**Hand-over after the visit to the university biochemistry labs**

They need a bench thermo shaker: an instrument that heats or cools microtubes in a dry metal block and shakes them at the same time. Today they carry racks between a heat bath, an ice bucket and a shaker, and samples drift on the way.

- **Load:** at least 30 capped tubes of 1.5 mL, 10.8 mm across and 40 mm long, with a 13 mm rim. Fingers must be able to grip them.
- **Shaking:** a level circle 3 mm across, as their protocols are written for it, the same for every tube; 300 to 1,500 rpm. It must not walk on the bench.
- **Temperature:** from 10 °C in a 25 °C room to 95 °C, their denaturing step; held within 0.5 K. From 25 to 95 °C in 15 minutes or less.
- **Bench space:** at most 220 wide, 310 deep and 190 mm high, covered.
- **Mass:** one person carries it; 8 kg at most.
- **Handling:** users wear gloves. They want to see the tubes during a run, under a cover that comes off with one hand and under 15 N and stays on at full speed. Someone will push tubes in with 40 N, at any position.
- **Cleaning:** wiped with 70% ethanol. The block comes out with one hand tool, for the autoclave. A full load spilt must not reach the electrics.
- **Mains:** 100 to 240 V through an IEC C14 inlet. Built to IEC 61010-1; one failed control must not overheat it.
- **Volume and price:** 2,000 a year, a middle-priced instrument. Cost matters, but they'll pay for one that lasts.

Our usual means apply: assembly and test in house, a machine shop, and regular suppliers for sheet metal, plastics, castings, forgings, profiles, springs, rubber, circuit boards and catalogue parts.

The designer's answer:

**What 1,500 rpm does to a hot block**

At 1,500 rpm on a 1.5 mm radius everything that moves sees 157² × 0.0015 = 37 m/s², nearly 4 g sideways. I design for 1,800 rpm, 53 m/s², to keep a margin.

For heat, block and platen come to about 0.6 kg of aluminium, 530 J/K, and 35 full tubes add 220 J/K. Raising 750 J/K by 70 K takes 52 kJ, so 15 minutes needs 58 W plus losses. The block must also go below room temperature, so a plain heater is out. Two 40 mm Peltier modules in series on 24 V do both when their current is reversed.

Could the modules stay in the base, with only the block shaking? A 1 mm air gap under a 119 × 79 mm plate passes 0.026 × 0.0094 / 0.001 = 0.24 W/K, so 58 W would need 240 K across it. The modules and their finned sink must therefore shake too. From the bottom the moving stack is bearing plate, sink, modules, platen, tray, block and lid: about 1.57 kg.

**A circle that stays a circle**

Flexible legs with a spinning weight would be cheap, but their orbit changes with speed and load. Two cranks alone share a dead centre, where the plate can flip. I use one driven crank under the load's middle and three idler cranks round it, not in line, all with a throw of 1.5 mm. They keep the plate from turning, so every tube traces the same circle.

Four cranks in one plate fight each other when the plate warms. The farthest idlers stand 113 mm apart; 40 K grows that by 0.10 mm. Their lower bearings therefore float in O-rings, in bores of 22.3 mm for a 22 mm ring, under wave springs of 62 N. The idlers' shoulders alone set the plate's height. The driven pin, 7.99 mm in an 8 mm bearing, slides 0.5 mm each way.

A 24 V, 15 W brushless motor of 4,000 rpm drives the crank 2:1 through a 3 mm round belt, on pulleys of 56 and 28 mm. That gives 2,000 rpm at most. Slots in the motor plate let the motor move 3 mm to tighten a slack belt.

**Keeping it on the bench**

At 1,800 rpm the stack pulls with 0.00235 kg m × 188.5² = 84 N. One counterweight on the crank would cancel that, but the stack's centre is about 50 mm higher. Even at 1,500 rpm that leaves 58 N × 0.05 m = 2.9 N m, over half of the 70 N × 0.076 m = 5.3 N m that lifts a pair of feet. So I balance in two planes: 6,060 g mm opposite the pin, above the belt pulley, and 3,670 g mm on the pin's side below it. The difference, 2,390, meets the stack's 2,350 g mm, and the rocking couple falls to about 0.9 N m at 1,500 rpm with a full load.

The chassis is also ballast. Its 10 mm deck holds about 400 cm³. In aluminium the deck alone would be 1.8 kg lighter and a pair of feet would lift at 4.0 N m; I have 8 kg to spend, so it is cast iron. Sand casting gives hubs and posts in one piece with 2° draft, and one machining set-up makes every seat, so the crank centres agree.

**Heat, cold and wet**

The platen is 8 mm aluminium. Its screws down to the sink sit in phenolic bushes, which keep them from leading heat back and also locate it. Closed-cell foam, 6 mm squeezed to 4 between sink and platen, keeps damp air off the cold faces; a collar covers the edge. A 60 mm fan blows through a duct along the fins.

A thermistor in the platen serves the controller. Two bimetal cut-outs, 120 °C on the platen and 80 °C on the sink, break the modules' current whatever the controller does.

The glass-filled PBT tray seals to the platen with an O-ring. Under it, the housing's well has a rim 7 mm high that stands up inside the tray's skirt, 1.1 mm clear of it all round the orbit. All 52 mL of a full load, spread over the 12,000 mm² outside that rim, stand 4.4 mm deep even if the drain at the rear is blocked. An earthed guard roofs the mains supply.

**Block and lid**

Seven by five wells at 15 × 15.5 mm give 35 tubes in a block of 103 × 76 mm. Saw slits 25 mm deep take out 90 g of metal that would have to be shaken and heated, and their crossings take four M4 screws without costing a well. A 3 mm hexagon key frees the block.

The lid is clear polycarbonate. Resting loose it would rattle at 4 g, so three spring-steel clips press it into a funnel-shaped seat and drop into shallow channels that hold it down. It lifts straight off, with no hinge.

**Making it at 2,000 a year**

That volume pays for moulds for both shells (PC-ABS, 3 mm walls), tray, lid and duct. These need draft, even walls and rounded roots. The cranks are turned from C45, with the pins turned off centre in the same jaws so that the throws match. Moving plate, platen and block are milled; the sink is sawn from an extruded profile. Counterweights, motor plate, rear panel and guard are laser cut, the last two also bent. Eight keys lie under one formed polyester film that wipes clean. Nine 608 bearings, motor, fan, 150 W supply, modules, display and inlet are bought.

**Order of assembly**

Bearings, cranks, pulley with weights, motor and belt go on the chassis. Rear panel, supply, main board, earths and guard follow, then the moving plate, which must turn freely before anything hides it. Duct, sink, foam, modules and platen come next, then the lower shell and feet, and the upper shell with its panel. Tray, block and lid close the job.

**Check against the brief**

- Tubes: met, 35; they stand at least 9 mm proud and clear the lid by more than 5 mm. Rims stand only 2 mm apart, so grip in a full block is to be tested; 6 × 5 wells would give more room.
- Orbit: 3.0 mm at the cranks. End play in the bearings may let the stack rock by an estimated 0.15° at top speed, about 0.2 mm at the tube tops. To be tested.
- Speed: the ratio allows 2,000 rpm; 1,500 rpm under load and a steady 300 rpm are to be tested.
- Walking: about 0.9 N m, where the first foot would lift at about 4 N m; to be tested on a wet bench.
- Temperature: about 8 °C is my estimate for a 25 °C room, and the materials are chosen for 100 °C. Both ends, the 0.5 K and the 15 minutes are to be tested.
- Size: met, 195 × 276 × 168.5 mm of 220 × 310 × 190 mm, with lid and switch, without the mains cord.
- Mass: met, 7.15 of 8 kg.
- 40 N push: met with the shaker stopped. At the rear left tube, outside the idlers' triangle, it lifts the opposite idler with 29 N; its wave spring holds 62 N. At 1,500 rpm the stack's tipping adds about 35 N; pushing then needs a stiffer spring or a lid switch.
- Lid: estimated 7 to 11 N to lift; to be tested. At 1,500 rpm its 60 g pull with 2.2 N against about 2 N from the single right-hand clip, so it may tick in its seat; that side needs a stiffer clip before full speed is tested. Dropped on a clip, it can cock and must be set down again.
- Visible tubes, gloves and ethanol: clear lid, 14 and 16 mm keys and wipeable faces; to be tested with users, and for ethanol crazing of the stressed polycarbonate.
- Block removal: met, one key and four screws; bare aluminium stands the autoclave.
- Spill: the well holds a full load on a level bench, by the sum above, while the shaker stands still. Running with the drain blocked, the tray's skirt dips 2.9 mm into it and may splash it over the rim, so the skirt must end 3 mm higher. The open side vents need drip edges. The block's screw threads go through the platen to the foam, so seepage there is to be tested.
- Mains and inlet: met by the bought supply and C14 unit. IEC 61010-1, with the failed-control case: to be tested. The platen's cut-out opens only at 120 °C and the materials are chosen for 100 °C, so they must be shown to stand 120 °C.
- Price: not costed.
- Life: not shown; belt, bearing grease and the stack's flexing leads need an endurance run.

Two trade-offs remain. The plate stops anywhere on its orbit, as nothing returns it. A new endless belt means taking the stack off, unless a cord is welded in place.

design.py (build123d, millimetres) builds the pieces and their assembly, and ends with product, the parts list, where each made piece names the folder of its shop programs. Its other words: bodies: what moves as one, the first standing still; joins: how the copies of a body hold; joints: a tree, each at 0 in the pose drawn; after: joints that move first; holds_by: the pair that keeps a setting, or hand, or load; loose: taken away before the rest moves; stops: copies that meet at the end of a range; loops: pins that close a linkage; couples: gears, screws, belts and cables; followers: pushed along until they touch; springs: their two ends; order: each copy with the way it comes from, and how far; show: about six seconds of the product at work; comes_out: pulls right out; pushed: stays until it is moved on; bends: pressed aside as the other moves; in_place: wound, tied or threaded where it sits; yearly: how many are made in a year; spec: the ratings, loads, sizes and flows of such a product; harnesses: wires and cables with their ends, holds and runs, cut to length. Part 1 of 3:

FILE: design.py
"""Heating and cooling thermo shaker for 35 microtubes."""
import math
from functools import cache

from build123d import *


UP = (Align.CENTER, Align.CENTER, Align.MIN)
DOWN = (Align.CENTER, Align.CENTER, Align.MAX)
CUT = Mode.SUBTRACT


def four(x, y, about=(0, 0)):
    return [(about[0] + i * x, about[1] + j * y) for j in (-1, 1) for i in (-1, 1)]


# Housing. An outline is: height, half width, front, rear, front corner radius.
WALL, DRAFT, SKIN = 3, 1, 1.4
SHUT_OFF, ROOT_R = 3, 1  # the lean of edges along which a mould's halves meet; the radius at the roots of thin walls and posts
BOTTOM, SEAM, CREST = 4, 32, 135
HALF, REAR = 97.5, 146
FOOT_LINE, SEAM_LINE, SIDE_LEAN = (BOTTOM, 95, -116, 145, 19), (SEAM, HALF, -128.5, REAR, 17), 2.5
BOW_R, REAR_R, CROWN_R, CROWN_Y, BLEND_R, EDGE_R = 385, 5, 1100, -10, 28, 2.5
SIDE_ARCH, FRONT_ARCH, ARCH_Y = (132, 7), (110, 7), 50  # span, rise
ARCH_BLEND = 10  # inside, from the arches to the corner pads
TONGUE_W, TONGUE_H, TONGUE_LEAN, PLAY = 136, 5, 15, 0.2
LIP_H, LIP_PLAY = 3, 0.5  # the play takes up the scatter of both shells' widths
WELL_W, WELL_FRONT, WELL_REAR, WELL_R, WELL_FLOOR = 160, -22, 134, 14, 114
RIM_W, RIM_D, RIM_H, RIM_WALL = 132.5, 92.5, 7, 1.5  # spill rim round the platen, up inside the tray's skirt
SCUPPER_X, SCUPPER_W = -53, 22  # drains the well over the rear wall, beside the rear panel
VENTS, VENT_PITCH, VENT_W, VENT_LEAN, VENT_Y, VENT_ROWS = 13, 9.2, 3, 15, -12.5, ((45, 76), (81, 112))
REAR_WINDOW = (-32.5, 87.5, 111)  # left, right, top
POSTS, POST_TOP, POST_D, POST_WALL = [(-80, -66), (80, -66), (-76, 62), (76, 62)], 96, 12, 2
FEET, FOOT_D, FOOT_H, FOOT_SEAT = four(76, 107, (0, 17)), 20, 12, 3.4

# Control panel, in its own plane: x across, y up the slope.
SLOPE = 42
PANEL = Location((0, -89.5, 93), (SLOPE, 0, 0))
FILM_W, FILM_TOP, FILM_LOW, FILM_BOWS, FILM_CORNERS, FILM_T, RECESS, EMBOSS = 178, 50.5, -48.5, (640, 280), (9, 16), 0.254, 0.3, 0.8
LCD_Y, LCD_WINDOW = 18.5, (80, 17.5)
PANE, PANE_T = (92, 27.5), 1  # in a rebate, right under the film
KEY_X, KEY_Y, ARROW_X, ARROW_Y, KEY_D, ARROW_D = 64, -19.5, 25, 14, 16, 14
KEYS = {"multi step": (-KEY_X, LCD_Y, KEY_D), "short mix": (KEY_X, LCD_Y, KEY_D), "menu": (-KEY_X, KEY_Y, KEY_D), "start": (KEY_X, KEY_Y, KEY_D),
        "left": (-ARROW_X, KEY_Y, ARROW_D), "right": (ARROW_X, KEY_Y, ARROW_D), "up": (0, KEY_Y + ARROW_Y, ARROW_D), "down": (0, KEY_Y - ARROW_Y, ARROW_D)}
PCB_T, LCD_FRONT, KEYS_DEPTH, SPACER_H, SWITCH_H, KEY_TRAVEL = 1.6, 7.2, 15.6, 3.18, 16, 0.25  # 0.1 of play under the film
LCD_HOLES, LCD_HEADER, KEY_HOLES = four(54, 14.5, (0, LCD_Y)), (-54, LCD_Y), [(-45, -22), (45, -22), (-13, -34), (13, -34)]
LCD_DEPTH = KEYS_DEPTH - SPACER_H - PCB_T
PANEL_BOARD, PANEL_HOLES = (141, 78), LCD_HOLES + KEY_HOLES
PANEL_BOSS, PANEL_BOSS_AHEAD, PILOT_D, PILOT_DEPTH = (11, 5.8), 2.5, 2.3, 8.5  # upright bosses, drilled square to the panel from inside

# Drive: one driven crank under the load's middle, and three idlers of the same throw round it
THROW, TOP_Y = 1.5, 51
AXIS = (0, TOP_Y - THROW)
IDLERS = {"left idler": (-48, -31), "right idler": (48, -31), "rear idler": (38, 43)}
PINS = [(0, 0), *IDLERS.values()]
CRANKS = [(x, y + AXIS[1]) for x, y in PINS]
BEARING_D, BEARING_BORE, BEARING_W, RELIEF_D, GROOVE_D, GROOVE_W, SEAT_DEPTH = 22, 8, 7, 19, 23, 1.1, 10
SEAT_D, SEAT_LEAD_IN = BEARING_D - 0.01, 0.5  # M7, as the load runs round the outer rings
FLOAT_D, CORD, CORD_GROOVE_D, CORD_GROOVE_W = 22.3, 1.5, 24.4, 2  # the idlers' lower bearings float in O-rings, as the plate grows when warm
WAVE_D, WAVE_T, WAVE_H = (16, 21.6), 0.3, 1.6  # 62 N hold each of them down, against 50 N from the stack's tipping moment
CRANK_D, SLIP, SHOULDER_D, SHOULDER_H, PIN_SHOULDER_D, PIN_STEP = 14, 0.02, 11, 3.5, 10.5, 1
END_GAP, END_THREAD, END_CHAMFER, FLAT, SCREW_SEAT = 0.3, 8, 0.4, 0.5, (4.8, 1)
DECK_Z, DECK_T, PAD_H, BOSS_H, HUB_D = FOOT_H + WALL, 10, 2, 6, 30
DECK_TOP = DECK_Z + DECK_T
DECK_W, DECK_FRONT, DECK_REAR, DECK_CORNER, POST_ROOM, CAST_DRAFT = 177, -108, 139, 14, (10.5, 11), 2
HUB_TOP, IDLER_TOP, MOTOR_SEAT, SLEEVE_H = 47, 37, 51, 10
MAIN_Z, IDLER_Z = HUB_TOP - SEAT_DEPTH + BEARING_W, IDLER_TOP - SEAT_DEPTH + BEARING_W - WAVE_H  # the cranks' shoulders
MAIN_SPAN = 2 * BEARING_W + SLEEVE_H
PULLEY_Z, BELT_Z, PULLEY_LIP, BELT_D, BELT_GROOVE_R = 40, 44, 0.15, 3, 1.65
# Two-plane balance: the upper weight stands opposite the pin and the lower one under it. Their difference cancels
# the stack's 2,350 g mm, and their couple three quarters of its tipping moment.
UPPER_WEIGHT, LOWER_WEIGHT, WEIGHT_T, WEIGHT_HOLES = (13.5, 45.5), (18, 39.5), 12.7, four(16, 16)  # radii
BIG_PULLEY, SMALL_PULLEY = (56, 26, CRANK_D), (28, 17, 5)  # diameters at the cord, hub and bore
BIG_HEIGHTS, SMALL_HEIGHTS = (BELT_Z - PULLEY_Z, 11, WEIGHT_T), (3, 6, 7)  # of the cord, rim and hub
CUP_D, CUP_H, WEIGHT_Z = 35, 8, PULLEY_Z + BIG_HEIGHTS[1]  # the big pulley hangs over the chassis' hub
SET_SCREW_Z = WEIGHT_Z + WEIGHT_T / 2
MOTOR, MOTOR_POSTS, MOTOR_D, MOTOR_H, MOTOR_PLATE_T, MOTOR_PILOT = (-66, 114), [(-39, 127), (-77, 86)], 42, 40, 3.04, 16
MOTOR_HOLES, TAKE_UP = four(10, 10), 3  # slots let the motor take up a slack belt

# Moving stack, about the middle of the block
PLATE_Z, PLATE_T, PLATE_W, PLATE_D, PLATE_Y, PLATE_R, PLATE_LEDGE, EAR_R = 65, 12, 126, 90, -6, 10, 1.5, 14.5
PLATE_CLIPS, PLATE_EARTH = [(x, -46.5) for x in (-32, -12, 32)], (18, -46.5)
PLATE_THREADS = [*PLATE_CLIPS, PLATE_EARTH]
PIN_Z = PLATE_Z + PLATE_LEDGE
PIN_FLOAT, PIN_SLIP = 0.5, 0.01  # the idlers set the plate's height, so its middle bearing slides on the driven pin
IDLER_PIN = (BEARING_BORE, PIN_Z, BEARING_W - END_GAP, END_THREAD)  # diameter, shoulder, length, depth of thread
DRIVEN_PIN = (BEARING_BORE - PIN_SLIP, PIN_Z - PIN_FLOAT, BEARING_W + 2 * PIN_FLOAT, END_THREAD + END_GAP)
SINK_Z, SINK_H, SINK_W, SINK_BASE, SINK_LEG, STACK_D = PLATE_Z + PLATE_T, 29, 100, 6, 3, 77
SINK_FOOT, SINK_FOOT_T, SINK_SOLE, SINK_RELIEF = 10, 4, 7.5, 1  # relieved over the crank screws
FINS, FIN_PITCH, FIN_T, SINK_HOLES = 16, 5.5, 1.5, four(55.5, 21, (0, 9))
PELTIER, PELTIER_T, PELTIER_X, PELTIER_LEADS, FOAM_T, COLLAR_T = 40, 4, 22, 34, 6, 4
PELTIER_Z = SINK_Z + SINK_H
PLATEN_Z, PLATEN_W, PLATEN_D, PLATEN_T, PLATEN_R, COUNTERBORE = PELTIER_Z + PELTIER_T, 119, 79, 8, 3, (7.5, 6)
BUSH_D, BUSH_PLAY, BUSH_BORE, BUSH_L, BUSH_FLANGE, BUSH_SEAT = 5, 0.05, 3.2, 7.2, (7, 1), 1.5  # they insulate the screws, and dowel the platen to the sink
SEAL, SEAL_DEPTH = (103, 75, 5), 1.15  # the middle line of the tray's O-ring
STACK_HOLES, TRAY_HOLES = four(PELTIER_X, 27), four(56, 25)
SENSOR_SLOT, CUTOUT_SLOT = (0, 6, 3.2, 3.2), (48, -2, 8, 4)  # x, rear end, width, depth
SINK_CUTOUT_X, SINK_CUTOUT_Z = SINK_W / 2 - SINK_LEG - CUTOUT_SLOT[3] / 2, PELTIER_Z - SINK_BASE - CUTOUT_SLOT[2] / 2  # on edge, behind the last fin
LEAD_Y, LEAD_Z = -PLATEN_D / 2 - COLLAR_T - 1, PLATEN_Z - 2
WASHER_T, SPRING_T = {3: 0.5, 4: 0.8}, {3: 1, 4: 1.2}  # flat and spring washers, by thread

# Block. The wells are "tube 1.5 hole", for microtubes of 10.8 x 40.
BLOCK_Z, BLOCK_H = PLATEN_Z + PLATEN_T, 34
COLUMNS, ROWS, PITCH_X, PITCH_Y, SLIT_W, SLIT_DEPTH, CROSSING_D = 7, 5, 15, 15.5, 1.6, 25, 7.5
BLOCK_W, BLOCK_D = COLUMNS * PITCH_X - SLIT_W, ROWS * PITCH_Y - SLIT_W
TUBE_D, TUBE_LEAD_IN = 11.2, 0.5
TUBE_STRAIGHT, TUBE_CONE, TUBE_NECK, TUBE_TIP_D, TUBE_DEPTH, DRILL_POINT = 11.5, 11, (6.5, 26), 5.2, 30, 140  # the tube's own cone
BLOCK_HOLES, BLOCK_CHAMFER = four(2.5 * PITCH_X, 1.5 * PITCH_Y), 3

# Tray, lid and clips. Heights count from the platen's top.
TRAY_W, TRAY_D, TRAY_Y, TRAY_R, TRAY_TOP, TRAY_WALL, SKIRT = 144, 109, 2.5, 4, 21, 2, 2.5
LEDGE, NOTCH_W, NOTCH_R = 10.5, 42, 7
LID_SEAT = ((LEDGE + 1.5, 0.05), (LEDGE + 5.5, 0.8), (TRAY_TOP, 4))  # height, widening: a funnel that draws the lid in against its clips
BLOCK_SEAT = ((0, -2.2), (0.5, -2.2), (BLOCK_CHAMFER, 0.3), (LEDGE, 2.6))  # height, room round the block: a funnel through floor and ribs
RIB_T, RIB_PITCH = 1.5, 34
LID_W, LID_D, LID_H, LID_R, LID_WALL, LID_PLAY = 127, 87, 40, 3, 2, 0.2
GATE_POCKET = (12, 1.2)  # width and depth of the seat's pocket behind the lid's gate mark
THUMB_W, THUMB_H, THUMB_R, THUMB_DEPTH, CHANNEL_W, CHANNEL_Z, CHANNEL_DEPTH, CHANNEL_RAMP = 33, 22, 7, 0.5, 17, 16.5, 0.25, 1
CLIPS = [Location((LID_W / 2, 0)), *[Location((x, LID_D / 2), 90) for x in (-40, 40)]]  # x points away from the lid
CLIP_T, CLIP_W, CLIP_R, CLIP_OUT, CLIP_H, CLIP_RAMP, CLIP_LEAN, CLIP_KICK, CLIP_TIP = 0.46, 12, 2, 5.3, 34.5, 11.4, 10, 30, 3
CLIP_SEAT, CLIP_ROOM, CLIP_FOOT, CLIP_HOLES = 7.5, 1.2, (-4.7, 0.1, 22), [(-2.3, -8.5), (-2.3, 8.5)]
CLIP_FREE = 1  # degrees that a clip is bent further than it is drawn

# Electrics
BACK_Y, BACK_T, BACK_R, BACK_SPAN, BACK_TOP, BACK_FOOT, BACK_CORNER = 141, 1.52, 1.5, (-35, 89), 117, 16, 9  # its top stands between the well and the rear wall
BACK_HOLES, PAD_TOP, BOSS_TOP = [(-15, 131), (45, 131)], DECK_TOP + PAD_H, DECK_TOP + BOSS_H
FAN, FAN_S, FAN_T, FAN_HOLES, GRILLE_W, GRILLE_PITCH = (2, 80), 60, 25, four(25, 25), 4, 6
INLET, INLET_CUT, STUD, RING_T, LOCK_T, NUT_H = (59, 52), (47.5, 27.5), (66, 90), 0.8, 0.9, 3.2
SUPPLY, SUPPLY_SIZE = (15, -30), (101.6, 50.8)
SUPPLY_HOLES, STANDOFF_H = four(47.6, 22.2), 30
GUARD_W, GUARD_FRONT, GUARD_REAR, GUARD_DROP, GUARD_T, GUARD_R, GUARD_NOTCH = 106, -26, 28.4, 33, 0.91, 1, (15, 28)  # 3 clear of the supply, open over its 24 V plug
BOARD, BOARD_SIZE, BOARD_HOLES, RIBBON_X = (0, -83), (132, 48), four(61, 19), 40
LCD_LINES, KEY_LINES = ["RS", "EN", "D4", "D5", "D6", "D7"], [f"KEY{k}" for k in range(1, len(KEYS) + 1)]
RIBBON = ["+5V", "GND", *LCD_LINES, *KEY_LINES]
ROCKER_X, ROCKER_TILT, INLET_TABS = 14, 9, {"L": (14, -4), "N": (14, 4), "PE": (-11.5, 0)}
P_CLIP_REACH, P_CLIP_T, BUNDLES = 8, 1.2, {"stack": 7, "motor": 4, "mains": 6, "cut-outs": 5}  # the reach counts from the bundle's side
DECK_CLIPS = {"stack": ((-46.5, -34), 0), "motor": ((-60, -12), 0), "mains": ((48, 66), 180)}  # screw, turn
DECK_CLIP_HOLES, DECK_EARTHS = [place for place, _ in DECK_CLIPS.values()], [(78, 84), (-78, -28)]

# Mains switch, about its rocker's pivot: in each pole a sprung, greased plunger slides over a contact blade's fulcrum and tips it
TILT, POLES = math.radians(ROCKER_TILT), [(-3.3, 0), (3.3, 0)]
PIVOT_Z, PIVOT_D, PIVOT_L, ROCKER_HALF, ROCKER_UNDER, SWITCH_PLAY = 2, 1.2, 15, 8.2, 3, 0.1
STEM_W, STEM_L, PLUNGER_D, PLUNGER_L, PLUNGER_TRAVEL = 4.2, 11.8, 2.6, 7.5, 0.7
COIL_D, COIL_WIRE, COIL_TURNS, COIL_FREE, COIL_FITTED = 2.4, 0.3, 10, 9, 7
BLADE_W, BLADE_L, BLADE_T, HORN_ROOT, HORN_TIP, HORN_W, HORN_H = 4.6, 13, 0.8, 4.5, 3.1, 2, 4.5
FULCRUM_Z, FULCRUM_T, CONTACT_Y, CONTACT_D, CHAMBER_Z = -14, 0.8, 5.5, 3, -16
ROCKER_STOP = -ROCKER_UNDER * math.cos(TILT) - ROCKER_HALF * math.sin(TILT)
PLUNGER_TIP = (FULCRUM_Z * math.cos(TILT) + BLADE_T + PLUNGER_D / 2) / math.cos(2 * TILT) - PLUNGER_D / 2
COIL_Z = PLUNGER_TIP + PLUNGER_L

# Air duct from the fan to the fins: a pit and a flared mouth, each a floor and a plan. The well's floor is its roof
DUCT_PIT, DUCT_MOUTH = (49.5, [(-27, 120), (-27, 99), (17.5, 99), (34, 120)]), (78, [(-25, 120), (-57, 85), (55, 85), (29, 120)])
DUCT_WALL, DUCT_TOP, DUCT_POSTS = 2, WELL_FLOOR - WALL - 0.7, [(-9, 107), (12, 107)]
DUCT_GAP = 1.5  # to the stack, at the back of its orbit
FAN_FACE = BACK_Y - BACK_T - FAN_T


def outline(line, inset):
    """The housing's plan at one height: bowed front, straight sides."""
    z, half, front, rear, corner = line
    with BuildSketch() as plan:
        with Locations((0, rear - inset)):
            Rectangle(2 * (half - inset), BOW_R, align=(Align.CENTER, Align.MAX))
        with Locations((0, front + BOW_R)):
            Circle(BOW_R - inset, mode=Mode.INTERSECT)
        fillet(plan.vertices().group_by(Axis.Y)[-1], REAR_R - inset)
        fillet(plan.vertices().group_by(Axis.Y)[0], corner - inset)
    return plan.face().moved(Location((0, 0, z)))


@cache
def hood(inset):
    """The upper shell's body: drafted walls, crowned top, sloped panel."""
    _, _, front, _, corner = SEAM_LINE
    height = CREST + 1 - SEAM
    with BuildPart() as body:
        with Locations((0, front + BOW_R, SEAM)):
            Cone(BOW_R - inset, BOW_R - inset - height * math.tan(math.radians(DRAFT)), height, align=UP)
        for x, y, turn, lean in ((HALF, 0, 0, SIDE_LEAN), (-HALF, 0, 180, SIDE_LEAN), (0, REAR, 90, DRAFT)):
            split(bisect_by=Plane(Location((x, y, SEAM), turn) * Location((-inset, 0, 0), (0, 90 - lean, 0))), keep=Keep.BOTTOM)
        for k, r in ((slice(2), corner), (slice(-2, None), REAR_R)):
            fillet(ShapeList(e for e in body.edges() if e.bounding_box().size.Z > height - 1).sort_by(Axis.Y)[k], r - inset)
        with Locations((0, CROWN_Y, CREST - CROWN_R)):
            Sphere(CROWN_R - inset, rotation=(90, 0, 0), mode=Mode.INTERSECT)
        split(bisect_by=Plane(PANEL).offset(-inset), keep=Keep.BOTTOM)
        fillet(body.faces().filter_by(Plane(PANEL))[0].edges().sort_by(Axis.Z)[-1], BLEND_R - inset)
        walls = [f for f in body.faces() if abs(f.normal_at().Z) < 0.1]
        fillet([e for f in walls for e in f.edges() if e.bounding_box().min.Z > SEAM + 1], max(EDGE_R - inset, 1))
    return body.part


def well(grow):
    with BuildPart() as body:
        with BuildSketch(Plane.XY.offset(WELL_FLOOR - grow)):
            with Locations((0, (WELL_FRONT + WELL_REAR) / 2)):
                RectangleRounded(WELL_W + 2 * grow, WELL_REAR - WELL_FRONT + 2 * grow, WELL_R + grow)
        extrude(amount=30, taper=-DRAFT)
        fillet(body.edges().group_by(Axis.Z)[0], 1.5 + grow)
    return body.part


def scupper(grow):
    with BuildPart() as body:
        with BuildSketch(Plane((SCUPPER_X, WELL_REAR - 2, WELL_FLOOR - grow))):
            Rectangle(SCUPPER_W + 2 * grow, 20, align=(Align.CENTER, Align.MIN))
        extrude(amount=30, taper=-DRAFT)
        fillet(body.edges().filter_by(Axis.Y).group_by(Axis.Z)[0], 1.5 + grow)
    return body.part


def film_outline(grow):
    with BuildSketch() as film:
        Rectangle(FILM_W + 2 * grow, 200)
        for y, r in ((FILM_TOP - FILM_BOWS[0], FILM_BOWS[0]), (FILM_LOW + FILM_BOWS[1], FILM_BOWS[1])):
            with Locations((0, y)):
                Circle(r + grow, mode=Mode.INTERSECT)
        fillet(film.vertices().group_by(Axis.Y)[-1], FILM_CORNERS[0] + grow)
        fillet(film.vertices().group_by(Axis.Y)[0], FILM_CORNERS[1] + grow)
    return film.face()


def cone(d, h, draft=DRAFT, **words):
    """A drafted round, d across at its narrow end: the top, or with h < 0 the bottom."""
    wide = d / 2 + abs(h) * math.tan(math.radians(draft))
    return Cone(wide, d / 2, h, align=UP, **words) if h > 0 else Cone(d / 2, wide, -h, align=UP, **words)


def rod(d, low, high, **words):
    with Locations((0, 0, low)):
        Cylinder(d / 2, high - low, align=UP, **words)


def panel_seats():
    return on_panel(LCD_HOLES, LCD_DEPTH) + on_panel(KEY_HOLES, KEYS_DEPTH)


def panel_boss(seat):
    with BuildPart() as boss:
        with BuildSketch(Plane(seat.position - (0, PANEL_BOSS_AHEAD, 8))):
            SlotOverall(*PANEL_BOSS, rotation=90)
        extrude(amount=30, taper=-DRAFT / 2)
        for side in (seat, seat * Location((0, -PANEL_BOSS[1] / 2, 0), (-90, 0, 0))):
            split(bisect_by=Plane(side))
    return boss.part


def upper_moulding():
    with BuildPart() as room:
        add(hood(WALL))
        add(well(WALL), mode=CUT)
        fillet(room.edges(Select.NEW), WALL / 2)
        add(scupper(WALL), mode=CUT)
        with Locations(*[(x, y, POST_TOP) for x, y in POSTS]):
            cone(7, -20, mode=CUT)
        fillet(room.edges(Select.NEW), ROOT_R)
        add([panel_boss(seat) for seat in panel_seats()], mode=CUT)
        extrude(outline(SEAM_LINE, SKIN), LIP_H + PLAY, dir=(0, 0, 1))  # rebate for the lip
    with BuildPart() as shell:
        add(hood(0))
        add(well(0), mode=CUT)
        fillet([e for e in shell.edges(Select.NEW) if e.center().Z > WELL_FLOOR + 5], 1.5)
        add(scupper(0), mode=CUT)
        add(room.part, mode=CUT)
        with BuildSketch(Plane((*AXIS, WELL_FLOOR))):
            RectangleRounded(RIM_W + 2 * RIM_WALL, RIM_D + 2 * RIM_WALL, 2 + RIM_WALL)
        extrude(amount=RIM_H, taper=DRAFT)
        fillet(shell.edges(Select.LAST).group_by(Axis.Z)[0], ROOT_R)
        with BuildSketch(Plane((*AXIS, WELL_FLOOR - WALL))):
            RectangleRounded(RIM_W, RIM_D, 2)
        extrude(amount=WALL + RIM_H, taper=-DRAFT, mode=CUT)
        with BuildSketch(Plane.YZ.offset(HALF - 4), Plane.YZ.offset(4 - HALF)):
            for low, high in VENT_ROWS:
                z, lean = (low + high) / 2, math.radians(VENT_LEAN)
                with Locations(*[(VENT_Y + k * VENT_PITCH + (z - VENT_ROWS[0][0]) * math.tan(lean), z) for k in range(VENTS)]):
                    SlotCenterToCenter((high - low) / math.cos(lean), VENT_W, rotation=90 - VENT_LEAN)
        extrude(amount=6, both=True, mode=CUT)
        extrude(film_outline(PLAY).moved(PANEL * Location((0, 0, -RECESS))), 1, dir=(0, 0, 1), mode=CUT)
        with BuildSketch(Plane(on_panel([(0, LCD_Y - PANE_T / 2)], RECESS + PANE_T)[0])):
            RectangleRounded(PANE[0] + 2 * PLAY, PANE[1] + PANE_T + 2 * PLAY, 2)
        extrude(amount=2, dir=(0, 0, 1), mode=CUT)
        window, *keys = [place.position - (0, 0, 10) for place in on_panel([(0, LCD_Y), *[key[:2] for key in KEYS.values()]], WALL / 2)]
        with BuildSketch(Plane(window)):
            RectangleRounded(LCD_WINDOW[0] + 1, (LCD_WINDOW[1] + 3.5) * math.cos(math.radians(SLOPE)), 1)
        extrude(amount=22, taper=-DRAFT, mode=CUT)
        with Locations(*keys):
            cone(7, -20, mode=CUT)
        with Locations(*[(x, y, POST_TOP) for x, y in POSTS]):
            cone(2.5, 14.5, DRAFT / 2, mode=CUT)
        add(seam_notches(), mode=CUT)
    return shell.part


def make_upper_shell():
    with BuildPart() as shell:
        add(upper_moulding())
        with Locations(*panel_seats()):
            rod(PILOT_D, 0, PILOT_DEPTH, mode=CUT)
    return shell.part


def seam_notches():
    """For the lower shell's tongue, and round the rear panel."""
    left, right, top = REAR_WINDOW
    return [notch(0, TONGUE_W + 2 * PLAY, TONGUE_H + PLAY, -100), notch((left + right) / 2, right - left, top - SEAM, REAR + 34, SHUT_OFF)]


def notch(x, width, height, y, lean=TONGUE_LEAN):
    """A drafted, round-cornered block that stands on the seam and reaches 40 forward of y."""
    with BuildPart() as body:
        with BuildSketch(Plane((x, y, SEAM), x_dir=(1, 0, 0), z_dir=(0, -1, 0))) as side:
            Trapezoid(width, height, 90 - lean, align=(Align.CENTER, Align.MIN))
            fillet(side.vertices().group_by(Axis.Y)[-1], 3)
        extrude(amount=40)
    return body.part


def arches(grow):
    """Two barrels that cross under the floor."""
    barrels = []
    for (span, rise), start, way in ((SIDE_ARCH, (-200, ARCH_Y), (1, 0, 0)), (FRONT_ARCH, (0, -200), (0, 1, 0))):
        r = span**2 / 8 / rise + rise / 2
        barrels.append(Solid.make_cylinder(r + grow, 400, Plane((*start, BOTTOM + rise - r), x_dir=(0, 0, -1), z_dir=way)))
    return barrels


@cache
def tub(inset):
    """The lower shell's body, arched between four corner pads."""
    with BuildPart() as body:
        loft([outline(FOOT_LINE, inset), outline(SEAM_LINE, inset)], ruled=True)
        if inset:
            split(bisect_by=Plane.XY.offset(BOTTOM + inset))
            add(arches(inset), mode=CUT)
            fillet(body.edges(Select.NEW).group_by(Axis.Z)[0], ARCH_BLEND)
            walls = [f for f in body.faces() if abs(f.normal_at().Z) < 0.5]
            fillet([e for f in walls for e in f.edges() if e.bounding_box().max.Z < SEAM - 1], WALL / 2)
        else:
            fillet(body.edges().group_by(Axis.Z)[0], EDGE_R)
            add(arches(0), mode=CUT)
    return body.part


def make_lower_shell():
    with BuildPart() as towers:
        with Locations(*[(x, y, BOTTOM) for x, y in FEET]):
            cone(FOOT_D + 1 + 2 * WALL, DECK_Z - BOTTOM)
        with Locations(*[(x, y, BOTTOM) for x, y in POSTS]):
            cone(POST_D, POST_TOP - BOTTOM)
        add(arches(1), mode=CUT)
    with BuildPart() as shell:
        add(tub(0))
        extrude(outline(SEAM_LINE, SKIN + LIP_PLAY), LIP_H, dir=(0, 0, 1))
        add(hood(0) & notch(0, TONGUE_W, TONGUE_H, -100))
        add(tub(WALL), mode=CUT)
        extrude(outline(SEAM_LINE, WALL), TONGUE_H, dir=(0, 0, 1), mode=CUT)
        add(towers.part)
        fillet(shell.edges(Select.NEW), ROOT_R)
        with Locations(*FEET):
            cone(FOOT_D + 1, FOOT_H, mode=CUT)
            Cylinder(2.25, DECK_Z, align=UP, mode=CUT)
        with Locations(*POSTS):
            cone(POST_D - 2 * POST_WALL, POST_TOP - WALL, mode=CUT)
            Cylinder(1.9, POST_TOP, align=UP, mode=CUT)
    return shell.part


def key_domes(z):
    return [Solid.make_cone(d / 2, d / 2 - EMBOSS, EMBOSS, Plane((x, y, z))) for x, y, d in KEYS.values()]


def make_keypad_film():
    with BuildPart() as film:
        extrude(film_outline(0), FILM_T, dir=(0, 0, 1))
        add(key_domes(FILM_T))
        add(key_domes(0), mode=CUT)
        with BuildSketch(Plane((0, LCD_Y, 0))):
            RectangleRounded(*LCD_WINDOW, 1)
        extrude(amount=FILM_T, mode=CUT)
    return film.part


def make_window():
    with BuildPart() as pane:
        with BuildSketch():
            RectangleRounded(*PANE, 2)
        extrude(amount=PANE_T)
    return pane.part


def circuit_board(size, holes):
    with BuildPart() as board:
        with BuildSketch():
            Rectangle(*size)
            with Locations(*holes):
                Circle(1.6, mode=CUT)
        extrude(amount=PCB_T)
    return board.part


def make_panel_board():
    return circuit_board(PANEL_BOARD, PANEL_HOLES)


def make_main_board():
    return circuit_board(BOARD_SIZE, BOARD_HOLES)


def shifted(holes, by):
    return [(x + by[0], y + by[1]) for x, y in holes]


def chassis_bosses():
    """Places, diameter and top of all that stands on the deck."""
    return [(CRANKS[:1], HUB_D, HUB_TOP), (CRANKS[1:], HUB_D, IDLER_TOP), (MOTOR_POSTS, 13, MOTOR_SEAT), (DUCT_POSTS, 10, DUCT_PIT[0]),
            (shifted(SUPPLY_HOLES, SUPPLY) + shifted(BOARD_HOLES, BOARD), 7, BOSS_TOP), (BACK_HOLES + DECK_CLIP_HOLES + DECK_EARTHS, 11, PAD_TOP)]


def chassis_casting(stock=0):
    with BuildPart() as casting:
        with BuildSketch(Plane.XY.offset(DECK_Z)) as deck:
            with Locations((0, (DECK_FRONT + DECK_REAR) / 2)):
                Rectangle(DECK_W, DECK_REAR - DECK_FRONT)
            with Locations(*[(x + math.copysign(HALF / 2 - POST_ROOM[0], x), y) for x, y in POSTS]):
                Rectangle(HALF, 2 * POST_ROOM[1], mode=CUT)
            fillet([v for v in deck.vertices() if v.Y > DECK_FRONT + 1], 1.9)
            fillet(deck.vertices().group_by(Axis.Y)[0], DECK_CORNER)
        extrude(amount=DECK_T, taper=CAST_DRAFT)
        for places, d, top in chassis_bosses():
            with Locations(*[(x, y, DECK_TOP) for x, y in places]):
                cone(d - 2 * stock * math.tan(math.radians(CAST_DRAFT)), top + stock - DECK_TOP, CAST_DRAFT)
        roots = [wire.edge() for wire in casting.faces().filter_by(Plane.XY).group_by(Axis.Z)[1][0].inner_wires()]
        fillet([e for e in roots if e.radius > 7], 3)
        fillet([e for e in roots if e.radius < 7], 1.5)
    return casting.part


def seat_cutter(d, floor, groove, mouth):
    """A bore with a shoulder under the outer ring, a circlip's groove above it and a lead-in."""
    with BuildPart() as cutter:
        Cylinder(RELIEF_D / 2, 200)
        rod(d, floor, mouth)
        rod(GROOVE_D, groove, groove + GROOVE_W)
        with Locations((0, 0, mouth)):
            Cone(d / 2, d / 2 + SEAT_LEAD_IN, SEAT_LEAD_IN, align=DOWN)
    return cutter.part


MAIN_SEAT, IDLER_SEAT = (SEAT_D, MAIN_Z - MAIN_SPAN, MAIN_Z, HUB_TOP), (FLOAT_D, IDLER_Z - BEARING_W, IDLER_Z + WAVE_H, IDLER_TOP)
PLATE_SEAT, CORD_Z = (SEAT_D, PLATE_LEDGE, PLATE_LEDGE + BEARING_W, PLATE_T), IDLER_Z - BEARING_W / 2


def chassis_threads():
    """Places, thread, mouth and depth of the blind threads."""
    return [(places, d, top, depth) for (places, _, top), (d, depth) in zip(chassis_bosses()[2:], ((4, 11), (4, 8), (3, 8), (4, 8)))]


def make_chassis():
    with BuildPart() as chassis:
        add(chassis_casting())
        with Locations(CRANKS[0]):
            add(seat_cutter(*MAIN_SEAT), mode=CUT)
        with Locations(*CRANKS[1:]):
            add(seat_cutter(*IDLER_SEAT), mode=CUT)
            rod(CORD_GROOVE_D, CORD_Z - CORD_GROOVE_W / 2, CORD_Z + CORD_GROOVE_W / 2, mode=CUT)
        for places, d, top, depth in chassis_threads():
            with Locations(*[(x, y, top) for x, y in places]):
                tapped(d, depth)
        with Locations(*FEET):
            Hole(2)
    return chassis.part


TAP_DRILL, RUN_OUT = {3: 2.5, 4: 3.3}, 2.5


def tapped(d, depth):
    Cylinder(d / 2, depth, align=DOWN, mode=CUT)
    Cylinder(TAP_DRILL[d] / 2, depth + RUN_OUT, align=DOWN, mode=CUT)


def crank(shoulder_z, span, pin_d, pin_z, pin, pin_thread):
    """Its lower shoulder lies on z = 0; the pin stands THROW toward +y."""
    journal, top = span - END_GAP, pin_z - shoulder_z
    with BuildPart() as part:
        for y, d, low, high in ((0, BEARING_BORE, -journal, 0), (0, SHOULDER_D, 0, SHOULDER_H), (0, CRANK_D - SLIP, SHOULDER_H, top - PIN_STEP),
                                (THROW, PIN_SHOULDER_D, top - PIN_STEP, top), (THROW, pin_d, top, top + pin)):
            with Locations((0, y, low)):
                Cylinder(d / 2, high - low, align=UP)
        ends = part.edges().filter_by(GeomType.CIRCLE).sort_by(Axis.Z)
        chamfer([ends[0], ends[-1]], END_CHAMFER)
        with Locations(Location((0, 0, -journal), (180, 0, 0))):
            tapped(4, END_THREAD)
        with Locations((0, THROW, top + pin)):
            tapped(4, pin_thread)
    return part.part


def make_idler_crank():
    return crank(IDLER_Z, BEARING_W, *IDLER_PIN)


def make_crankshaft():
    with BuildPart() as shaft:
        add(crank(MAIN_Z, MAIN_SPAN, *DRIVEN_PIN))
        with Locations((0, CRANK_D / 2, SET_SCREW_Z - MAIN_Z)):  # the set screw's seat indexes the weights and keeps their height
            Box(CRANK_D, 2 * SCREW_SEAT[1], SCREW_SEAT[0], mode=CUT)
    return shaft.part


def pulley(cord_d, hub_d, bore, cord_z, rim_h, hub_h):
    with BuildPart() as part:
        Cylinder(cord_d / 2 + PULLEY_LIP, rim_h, align=UP)
        Cylinder(hub_d / 2, rim_h + hub_h, align=UP)
        with Locations((0, 0, cord_z)):
            Torus((cord_d - BELT_D) / 2 + BELT_GROOVE_R, BELT_GROOVE_R, mode=CUT)
        Hole(bore / 2)
        with Locations(Location((0, 0, rim_h + hub_h / 2), (-90, 0, 0))):
            Cylinder(2, hub_d, align=UP, mode=CUT)
    return part.part


def make_crank_pulley():
    with BuildPart() as wheel:
        add(pulley(*BIG_PULLEY, *BIG_HEIGHTS))
        rod(CUP_D, 0, CUP_H, mode=CUT)
        with Locations(*WEIGHT_HOLES):
            Hole(2.15)
    return wheel.part


def make_motor_pulley():
    return pulley(*SMALL_PULLEY, *SMALL_HEIGHTS)


def half_ring(inner, outer):
    with BuildSketch() as plan:
        Circle(outer)
        Circle(inner, mode=CUT)
        split(bisect_by=Plane.XZ)
        fillet([v for v in plan.vertices() if abs(v.Y) < 0.01], 3)
    return plan.face()


def make_counterweight(radii=UPPER_WEIGHT):
    with BuildPart() as weight:
        extrude(half_ring(*radii), WEIGHT_T, dir=(0, 0, 1))
        with Locations(*WEIGHT_HOLES[:2]):
            Hole(2)
    return weight.part


def make_lower_counterweight():
    return make_counterweight(LOWER_WEIGHT)


def make_motor_plate():
    inward = (Vector(AXIS) - Vector(MOTOR)).normalized() * TAKE_UP / 2
    with BuildPart() as plate:
        with BuildSketch() as plan:
            Polygon((-19, 19), (-19, -36), (-3, -36), (35, 5), (35, 19), align=None)
            fillet(plan.vertices(), 5)
            for places, d in (([(0, 0)], MOTOR_PILOT + 0.4), (MOTOR_HOLES, 3.4)):
                with Locations(*places):
                    Circle(d / 2, mode=CUT)
            for post in [Vector(place) - Vector(MOTOR) for place in MOTOR_POSTS]:
                SlotCenterPoint(post + inward, post, 4.5, mode=CUT)
        extrude(amount=MOTOR_PLATE_T)
    return plate.part


def plate_outline():
    (left, front), (right, _), (_, rear), _ = four(PLATE_W / 2, PLATE_D / 2, (0, PLATE_Y))
    x, y = IDLERS["rear idler"]
    with BuildSketch() as plan:
        Polygon((left, front), (right, front), (right, y + EAR_R), (x, y + EAR_R), (x, rear), (left, rear), align=None)
        fillet(plan.vertices().sort_by_distance((right, y + EAR_R))[0], 2 * PLATE_R)
        fillet([v for v in plan.vertices() if v.Y < front + 1 or v.X < left + 1], PLATE_R)
        with Locations((x, y)):
            Circle(EAR_R)
        fillet(plan.vertices().sort_by_distance((x - EAR_R, rear))[0], PLATE_R)
    return plan.face()


def make_moving_plate():
    with BuildPart() as plate:
        with BuildSketch():
            add(plate_outline())
            with Locations(*SINK_HOLES, *PLATE_THREADS):
                Circle(2, mode=CUT)
        extrude(amount=PLATE_T)
        with Locations(*PINS):
            add(seat_cutter(*PLATE_SEAT), mode=CUT)
    return plate.part


def sink_section(stock=0):
    half, toe, under = SINK_W / 2, SINK_W / 2 + SINK_FOOT, SINK_H - SINK_BASE
    side = [(half, SINK_H + stock), (half, SINK_FOOT_T), (toe, SINK_FOOT_T), (toe, 0), (toe - SINK_SOLE, 0), (toe - SINK_SOLE, SINK_RELIEF),
            (half - SINK_LEG, SINK_RELIEF), (half - SINK_LEG, under)]
    for k in range(FINS // 2, 0, -1):
        x = (k - 0.5) * FIN_PITCH
        side += [(x + FIN_T / 2 + 0.2, under), (x + FIN_T / 2 - 0.2, 1), (x - FIN_T / 2 + 0.2, 1), (x - FIN_T / 2 - 0.2, under)]
    return [(-x, z) for x, z in side] + side[::-1]


def make_heat_sink():
    with BuildPart() as sink:
        with BuildSketch(Plane.XZ):
            Polygon(*sink_section(), align=None)
        extrude(amount=STACK_D / 2, both=True)
        with Locations(*SINK_HOLES):
            Hole(2.25)
        with Locations(*[(x, y, SINK_H) for x, y in STACK_HOLES]):
            CounterBoreHole(1.5, BUSH_D / 2, BUSH_SEAT)
    return sink.part


def foam_outline():
    RectangleRounded(PLATEN_W + 2 * COLLAR_T, PLATEN_D + 2 * COLLAR_T, PLATEN_R + COLLAR_T)


def make_gasket():
    """With the collar, it keeps the room's air off every cold face inside the housing."""
    with BuildPart() as gasket:
        with BuildSketch():
            foam_outline()
            with GridLocations(2 * PELTIER_X, 0, 2, 1):
                RectangleRounded(PELTIER + 0.6, PELTIER + 0.6, 1, mode=CUT)
            with Locations(*STACK_HOLES):
                Circle(3, mode=CUT)
        extrude(amount=FOAM_T)
    return gasket.part


def make_foam_collar():
    with BuildPart() as collar:
        with BuildSketch():
            foam_outline()
            RectangleRounded(PLATEN_W, PLATEN_D, PLATEN_R, mode=CUT)
        extrude(amount=PLATEN_T)
    return collar.part


def make_insulating_bush():
    with BuildPart() as bush:
        rod(BUSH_FLANGE[0], 0, BUSH_FLANGE[1])
        rod(BUSH_D - BUSH_PLAY, -BUSH_L, 0)
        Hole(BUSH_BORE / 2)
    return bush.part


def make_platen():
    with BuildPart() as platen:
        with BuildSketch():
            RectangleRounded(PLATEN_W, PLATEN_D, PLATEN_R)
        extrude(amount=PLATEN_T)
        for x, end, width, depth in (SENSOR_SLOT, CUTOUT_SLOT):
            with BuildSketch(Plane((x, end - PLATEN_D / 2, 0))):
                SlotOverall(PLATEN_D, width, rotation=90)
            extrude(amount=depth, mode=CUT)
        with BuildSketch(Plane.XY.offset(PLATEN_T)):
            for more, mode in ((CORD_GROOVE_W, Mode.ADD), (-CORD_GROOVE_W, CUT)):
                RectangleRounded(SEAL[0] + more, SEAL[1] + more, SEAL[2] + more / 2, mode=mode)
        extrude(amount=-SEAL_DEPTH, mode=CUT)
        with Locations(*BLOCK_HOLES):
            Hole(2)
        with Locations(*TRAY_HOLES):
            Hole(1.5)
        with Locations(*[(x, y, PLATEN_T) for x, y in STACK_HOLES]):
            CounterBoreHole(BUSH_D / 2, COUNTERBORE[0] / 2, COUNTERBORE[1])
    return platen.part


def make_tube_block():
    r, neck, tip, point = TUBE_D / 2, TUBE_NECK[0] / 2, TUBE_TIP_D / 2, math.tan(math.radians(DRILL_POINT / 2))
    with BuildPart() as cutter:
        with BuildSketch(Plane.XZ):
            Polygon((0, 0), (0, -TUBE_DEPTH - tip / point), (tip, -TUBE_DEPTH), (tip, -TUBE_NECK[1] - (neck - tip) / point), (neck, -TUBE_NECK[1]),
                    (neck, -TUBE_STRAIGHT - (r - neck) / math.tan(math.radians(TUBE_CONE))), (r, -TUBE_STRAIGHT), (r, -TUBE_LEAD_IN), (r + TUBE_LEAD_IN, 0), align=None)
        revolve()
    with BuildPart() as block:
        Box(BLOCK_W, BLOCK_D, BLOCK_H, align=UP)
        chamfer(block.edges().group_by(Axis.Z)[0], BLOCK_CHAMFER)
        with Locations((0, 0, BLOCK_H)):
            with GridLocations(PITCH_X, PITCH_Y, COLUMNS, ROWS):
                add(cutter.part, mode=CUT)
        with BuildSketch(Plane.XY.offset(BLOCK_H)):
            with GridLocations(PITCH_X, 0, COLUMNS - 1, 1):
                Rectangle(SLIT_W, BLOCK_D)
            with GridLocations(0, PITCH_Y, 1, ROWS - 1):
                Rectangle(BLOCK_W, SLIT_W)
            with GridLocations(PITCH_X, PITCH_Y, COLUMNS - 1, ROWS - 1):
                Circle(CROSSING_D / 2)
        extrude(amount=-SLIT_DEPTH, mode=CUT)
        with Locations(*BLOCK_HOLES):
            Hole(2.25)
    return block.part


def funnel(width, depth, r, levels):
    with BuildPart() as body:
        for z, more in levels:
            with BuildSketch(Plane.XY.offset(z)):
                RectangleRounded(width + 2 * more, depth + 2 * more, r)
        loft(ruled=True)
    return body.part


def tray_hollow(grow):
    """What is open from above: the lid's seat, the block's bay, the front notch and the pockets for the clips and the lid's gate mark."""
    with BuildPart() as hollow:
        add(funnel(LID_W + 2 * (LID_PLAY + grow), LID_D + 2 * (LID_PLAY + grow), LID_R + grow, ((LEDGE - grow, 0), *LID_SEAT)))
        with BuildSketch(Plane.XY.offset(TRAY_WALL - grow)):
            RectangleRounded(LID_W + 2 * (grow - LID_WALL), LID_D + 2 * (grow - LID_WALL), 2 + grow)
        extrude(amount=TRAY_TOP, taper=-DRAFT)
        if grow:
            fillet(hollow.edges(Select.NEW).group_by(Axis.Z)[0], ROOT_R / 2)
        fillet(hollow.edges().group_by(Axis.Z)[0], ROOT_R + grow)
        with BuildSketch(Plane((0, LID_D / 2, LEDGE - grow))):
            Rectangle(GATE_POCKET[0] + 2 * grow, 2 * (GATE_POCKET[1] + grow))
        extrude(amount=TRAY_TOP, taper=-DRAFT)
        with BuildSketch(Plane.XY.offset(CLIP_SEAT - grow)):
            for place in CLIPS:
                with Locations(place):
                    for low, high, width in ((*CLIP_FOOT[:2], CLIP_FOOT[2]), (0, CLIP_OUT + CLIP_ROOM, CLIP_W)):
                        with Locations(((low + high) / 2, 0)):
                            Rectangle(high - low + 2 * (PLAY + grow), width + 2 * (PLAY + grow))
        extrude(amount=TRAY_TOP, taper=-DRAFT / 2)
        with BuildSketch(Plane.XZ.offset(LID_D / 2 - 1)) as gap:
            half, top = NOTCH_W / 2 + grow, TRAY_TOP - grow
            Polygon((-half, LEDGE - grow), (half, LEDGE - grow), (half + 0.5, top), (half + 10, top), (half + 10, top + 5), (-half - 10, top + 5), (-half - 10, top), (-half - 0.5, top), align=None)
            fillet([v for v in gap.vertices() if abs(v.Y - top) < 0.01 and abs(v.X) < half + 1], NOTCH_R - grow)
        extrude(amount=12)
    return hollow.part


def tray_body(inset):
    with BuildPart() as body:
        with BuildSketch(Plane((0, TRAY_Y, TRAY_TOP - inset))):
            RectangleRounded(TRAY_W - 2 * inset, TRAY_D - 2 * inset, TRAY_R - inset)
        extrude(amount=-(TRAY_TOP - inset + SKIRT), taper=-DRAFT)
        if not inset:
            fillet(body.edges().group_by(Axis.Z)[-1], 1)
    return body.part


def tray_underside():
    """What is open from below. Its corners have a small radius, so that the rim above them doesn't sink."""
    with BuildPart() as room:
        add(tray_body(TRAY_WALL))
        add(tray_hollow(TRAY_WALL), mode=CUT)
        fillet(room.edges().group_by(Axis.Z)[-1], ROOT_R / 2)
    return room.part


def clip_screws(z):
    return [Location((0, 0, z)) * place * Location(hole) for place in CLIPS for hole in CLIP_HOLES]


def make_tray():
    with BuildPart() as tray:
        add(tray_body(0))
        add(tray_hollow(0), mode=CUT)
        add(tray_underside(), mode=CUT)
        with Locations(*clip_screws(0)):
            cone(4.6, CLIP_SEAT)
            rod(1.8, 1, CLIP_SEAT, mode=CUT)
        with BuildSketch(Plane.XY.offset(TRAY_WALL)):  # ribs that guide the block down
            with GridLocations(RIB_PITCH, 0, 2, 1):
                Rectangle(RIB_T, LID_D - LID_WALL)
            with GridLocations(0, RIB_PITCH, 1, 2):
                Rectangle(LID_W - LID_WALL, RIB_T)
            Rectangle(BLOCK_W - 8, BLOCK_D - 8, mode=CUT)
        extrude(amount=LEDGE - TRAY_WALL, taper=DRAFT)
        add(funnel(BLOCK_W, BLOCK_D, 0.5, BLOCK_SEAT), mode=CUT)
        with Locations(*TRAY_HOLES):
            rod(3.4, 0, TRAY_WALL, mode=CUT)
    return tray.part


def lid_body(inset):
    with BuildPart() as body:
        with BuildSketch():
            RectangleRounded(LID_W - 2 * inset, LID_D - 2 * inset, LID_R - inset + 0.5)
        extrude(amount=LID_H - 0.8 * inset, taper=DRAFT)
        fillet(body.edges().group_by(Axis.Z)[-1], 0.5 if inset else 1.5)
    return body.part


def make_lid():
    lean = Location((0, 0, 0), (0, -DRAFT, 0))
    with BuildPart() as channel:  # its lower end is the detent that a clip holds
        with BuildSketch(Plane.XZ):
            Polygon((0, CHANNEL_Z - CHANNEL_RAMP), (1, CHANNEL_Z - CHANNEL_RAMP), (1, LID_H + 1), (-CHANNEL_DEPTH, LID_H + 1), (-CHANNEL_DEPTH, CHANNEL_Z), align=None)
        extrude(amount=CHANNEL_W / 2, both=True)
    with BuildPart() as thumb:
        with BuildSketch(Plane.YZ):
            with Locations((0, LID_H)):
                RectangleRounded(THUMB_W, 2 * THUMB_H, THUMB_R)
        extrude(amount=THUMB_DEPTH, both=True)
    with BuildPart() as lid:
        add(lid_body(0))
        add(lid_body(LID_WALL), mode=CUT)
        with Locations(*[place * lean for place in CLIPS]):
            add(channel.part, mode=CUT)
        with Locations(*[Location((0, side * LID_D / 2), side * 90) * lean for side in (-1, 1)]):
            add(thumb.part, mode=CUT)
    return lid.part


def clip_path():
    """From the foot's end to the tip: straight lengths, with the bends between them."""
    r = CLIP_R + CLIP_T / 2
    return [CLIP_OUT - r - CLIP_FOOT[0], CLIP_H - CLIP_T - 2 * r, CLIP_RAMP, CLIP_TIP], [90, 180 - CLIP_LEAN, CLIP_KICK]


def clip_foot():
    with BuildSketch() as foot:
        with Locations((sum(CLIP_FOOT[:2]) / 2, 0)):
            RectangleRounded(CLIP_FOOT[1] - CLIP_FOOT[0], CLIP_FOOT[2], 1)
        with Locations(*CLIP_HOLES):
            Circle(1.2, mode=CUT)
    return foot.face()


def make_lid_clip():
    straights, bends = clip_path()
    with BuildPart() as clip:
        with BuildLine(Plane.XZ) as path:
            edge = Line((CLIP_FOOT[0], CLIP_T / 2), (CLIP_FOOT[0] + straights[0], CLIP_T / 2))
            for length, angle in zip(straights[1:], bends):
                arc = JernArc(edge @ 1, edge % 1, CLIP_R + CLIP_T / 2, angle)
                edge = Line(arc @ 1, arc @ 1 + (arc % 1) * length)
        with BuildSketch(Plane((CLIP_FOOT[0], 0, CLIP_T / 2), x_dir=(0, 1, 0), z_dir=(1, 0, 0))):
            Rectangle(CLIP_W, CLIP_T)
        sweep(path=path.wire())
        extrude(clip_foot(), CLIP_T)
    return clip.part


def rear_panel_openings():
    """In x and z of the product."""
    with BuildSketch() as openings:
        for k in range(-4, 5):
            with Locations((FAN[0] + k * GRILLE_PITCH, FAN[1])):
                SlotOverall(round(2 * math.sqrt(27.5**2 - (k * GRILLE_PITCH) ** 2)), GRILLE_W, rotation=90)
        with Locations(*[(x + FAN[0], z + FAN[1]) for x, z in FAN_HOLES]):
            Circle(2.6)
        with Locations(INLET):
            RectangleRounded(*INLET_CUT, 1)
        with Locations(STUD):
            Circle(2)
    return openings.sketch

def make_rear_panel():
    left, right = BACK_SPAN
    with BuildPart() as panel:
        with BuildSketch(Plane.YZ.offset(left)):
            Polygon((BACK_Y - BACK_FOOT, PAD_TOP), (BACK_Y, PAD_TOP), (BACK_Y, BACK_TOP), (BACK_Y - BACK_T, BACK_TOP),
                    (BACK_Y - BACK_T, PAD_TOP + BACK_T), (BACK_Y - BACK_FOOT, PAD_TOP + BACK_T), align=None)
        extrude(amount=right - left)
        for inset in (BACK_T, 0):
            fillet(panel.edges().filter_by(Axis.X).sort_by_distance((0, BACK_Y - inset, PAD_TOP + inset))[0], BACK_R + BACK_T - inset)
        with BuildSketch(Plane.XZ.offset(-BACK_Y)):
            add(rear_panel_openings())
        extrude(amount=BACK_T, mode=CUT)
        with BuildSketch(Plane.XY.offset(PAD_TOP)):
            Polygon((left, BACK_Y - BACK_FOOT), (left + BACK_CORNER, BACK_Y - BACK_FOOT), (left, BACK_Y - BACK_FOOT + BACK_CORNER), align=None)
            with Locations(*BACK_HOLES):
                Circle(2.25)
        extrude(amount=BACK_T, mode=CUT)
    return panel.part


def duct_trough(floor, corners, top, inset):
    with BuildPart() as trough:
        with BuildSketch(Plane.XY.offset(floor + inset)):
            Polygon(*corners, align=None)
            if inset:
                offset(amount=-inset * (1 - math.tan(math.radians(SHUT_OFF))))
        extrude(amount=top - floor - inset, taper=-SHUT_OFF)
        fillet(trough.edges() - trough.edges().group_by(Axis.Z)[-1], ROOT_R + DUCT_WALL - inset)
        split(bisect_by=Plane.XZ.offset(-FAN_FACE))
    return trough.part


def duct_body(inset):
    with BuildPart() as body:
        add(duct_trough(*DUCT_PIT, DUCT_MOUTH[0] + 2 * DUCT_WALL, inset))
        add(duct_trough(*DUCT_MOUTH, DUCT_TOP, inset))
        fillet([e for e in body.edges(Select.NEW) if e.bounding_box().min.Y < FAN_FACE - 0.01], ROOT_R + inset)
    return body.part


def make_air_duct():
    fan, fins, foam, lean = FAN_FACE - PLAY, TOP_Y + STACK_D / 2 + DUCT_GAP, TOP_Y + PLATEN_D / 2 + COLLAR_T + DUCT_GAP, 0.6
    low, step = DUCT_PIT[0], PLATEN_Z - FOAM_T - 1
    with BuildPart() as duct:
        add(duct_body(0))
        add(duct_body(DUCT_WALL), mode=CUT)
        with BuildSketch(Plane.YZ):  # open toward the fan and the fins, and stepped round the foam
            Polygon((fan, low), (fan - lean, DUCT_TOP), (foam + lean, DUCT_TOP), (foam, step), (fins + lean / 2, step), (fins - lean / 2, low), align=None)
        extrude(amount=SINK_W, both=True, mode=Mode.INTERSECT)
        with Locations(*DUCT_POSTS):
            rod(4.5, low, low + DUCT_WALL, mode=CUT)
    return duct.part


def guard_openings():
    with BuildSketch() as openings:
        with Locations(*SUPPLY_HOLES):
            Circle(1.7)
        with Locations((-GUARD_W / 2, 0)):
            RectangleRounded(2 * GUARD_NOTCH[0], GUARD_NOTCH[1], 4)
    return openings.sketch


def make_supply_guard():
    """An earthed roof and rear wall between the mains supply and the wet side."""
    rear = GUARD_REAR + GUARD_T
    with BuildPart() as guard:
        with BuildSketch(Plane.YZ) as side:
            Polygon((GUARD_FRONT, 0), (GUARD_REAR, 0), (GUARD_REAR, -GUARD_DROP), (rear, -GUARD_DROP), (rear, GUARD_T), (GUARD_FRONT, GUARD_T), align=None)
            for out in (0, GUARD_T):
                fillet(side.vertices().sort_by_distance((GUARD_REAR + out, out))[0], GUARD_R + out)
        extrude(amount=GUARD_W / 2, both=True)
        extrude(guard_openings(), GUARD_T, mode=CUT)
    return guard.part


# Bought parts
def make_ring(outside, bore, height):
    with BuildPart() as ring:
        Cylinder(outside / 2, height, align=UP)
        Hole(bore / 2)
    return ring.part


def make_screw(d, length, head_d, head_h):
    with BuildPart() as screw:
        Cylinder(d / 2, length, align=DOWN)
        if head_h:
            Cylinder(head_d / 2, head_h, align=UP)
            chamfer(screw.edges().group_by(Axis.Z)[-1], head_h / 5)
    return screw.part


def make_stud():
    with BuildPart() as stud:
        rod(4, 0, 16)
    return stud.part


def make_standoff():
    with BuildPart() as standoff:
        rod(6.49, 0, STANDOFF_H)
        chamfer(standoff.edges().filter_by(GeomType.CIRCLE), 0.44)
        with BuildSketch():
            RegularPolygon(2.75, 6, major_radius=False, rotation=30)
        extrude(amount=STANDOFF_H, mode=Mode.INTERSECT)
        rod(3, STANDOFF_H - 6, STANDOFF_H, mode=CUT)
        rod(2.35, -0.75, 0)
        rod(3, -6, -0.75)
        chamfer(standoff.edges().group_by(Axis.Z)[0], 0.3)
    return standoff.part


def make_bearing_o_ring():
    with BuildPart() as ring:
        Torus((BEARING_D + CORD) / 2, CORD / 2)
    return ring.part


def make_tray_seal():
    """An O-ring, as it lies in the platen's groove."""
    with BuildSketch() as line:
        RectangleRounded(*SEAL)
    with BuildPart() as seal:
        with BuildSketch(Plane(line.wire() ^ 0)):
            Circle(CORD / 2)
        sweep(path=line.wire())
    return seal.part


def make_wave_spring():
    rise, turns = (WAVE_H - WAVE_T) / 2, [math.radians(a) for a in range(0, 360, 10)]
    rims = [Edge.make_spline([(d / 2 * math.cos(a), d / 2 * math.sin(a), rise - rise * math.sin(3 * a)) for a in turns], periodic=True) for d in WAVE_D]
    with BuildPart() as spring:
        extrude(Face.make_surface_from_curves(*rims), WAVE_T, dir=(0, 0, 1))
    return spring.part


def make_nut(d, flats, height):
    with BuildPart() as nut:
        with BuildSketch():
            RegularPolygon(flats / 2, 6, major_radius=False)
            Circle(d / 2, mode=CUT)
        extrude(amount=height)
    return nut.part


def make_circlip():
    with BuildPart() as ring:
        with BuildSketch():
            Circle(GROOVE_D / 2)
            with Locations((0, -0.5)):
                Circle(9.3, mode=CUT)
            Rectangle(5, GROOVE_D, align=(Align.CENTER, Align.MAX), mode=CUT)
            with Locations((-4.4, -8.5), (4.4, -8.5)):
                Circle(1.9)
                Circle(1, mode=CUT)
        extrude(amount=1)
    return ring.part


def make_foot():
    with BuildPart() as foot:
        Cone(8.5, FOOT_D / 2, FOOT_H, align=UP)
        Cylinder(4.5, FOOT_H - FOOT_SEAT, align=UP, mode=CUT)
        Hole(2.15)
    return foot.part


def make_belt():
    span, r1, r2 = math.dist(AXIS, MOTOR), BIG_PULLEY[0] / 2, SMALL_PULLEY[0] / 2
    a = math.asin((r1 - r2) / span)
    p, q = (r1 * math.sin(a), r1 * math.cos(a)), (span + r2 * math.sin(a), r2 * math.cos(a))
    with BuildPart() as belt:
        with BuildLine() as cord:
            Line(p, q)
            ThreePointArc(q, (span + r2, 0), (q[0], -q[1]))
            Line((q[0], -q[1]), (p[0], -p[1]))
            ThreePointArc((p[0], -p[1]), (-r1, 0), p)
        with BuildSketch(Plane(origin=(*p, 0), z_dir=(math.cos(a), -math.sin(a), 0))):
            Circle(BELT_D / 2)
        sweep(path=cord.wire())
    return belt.part
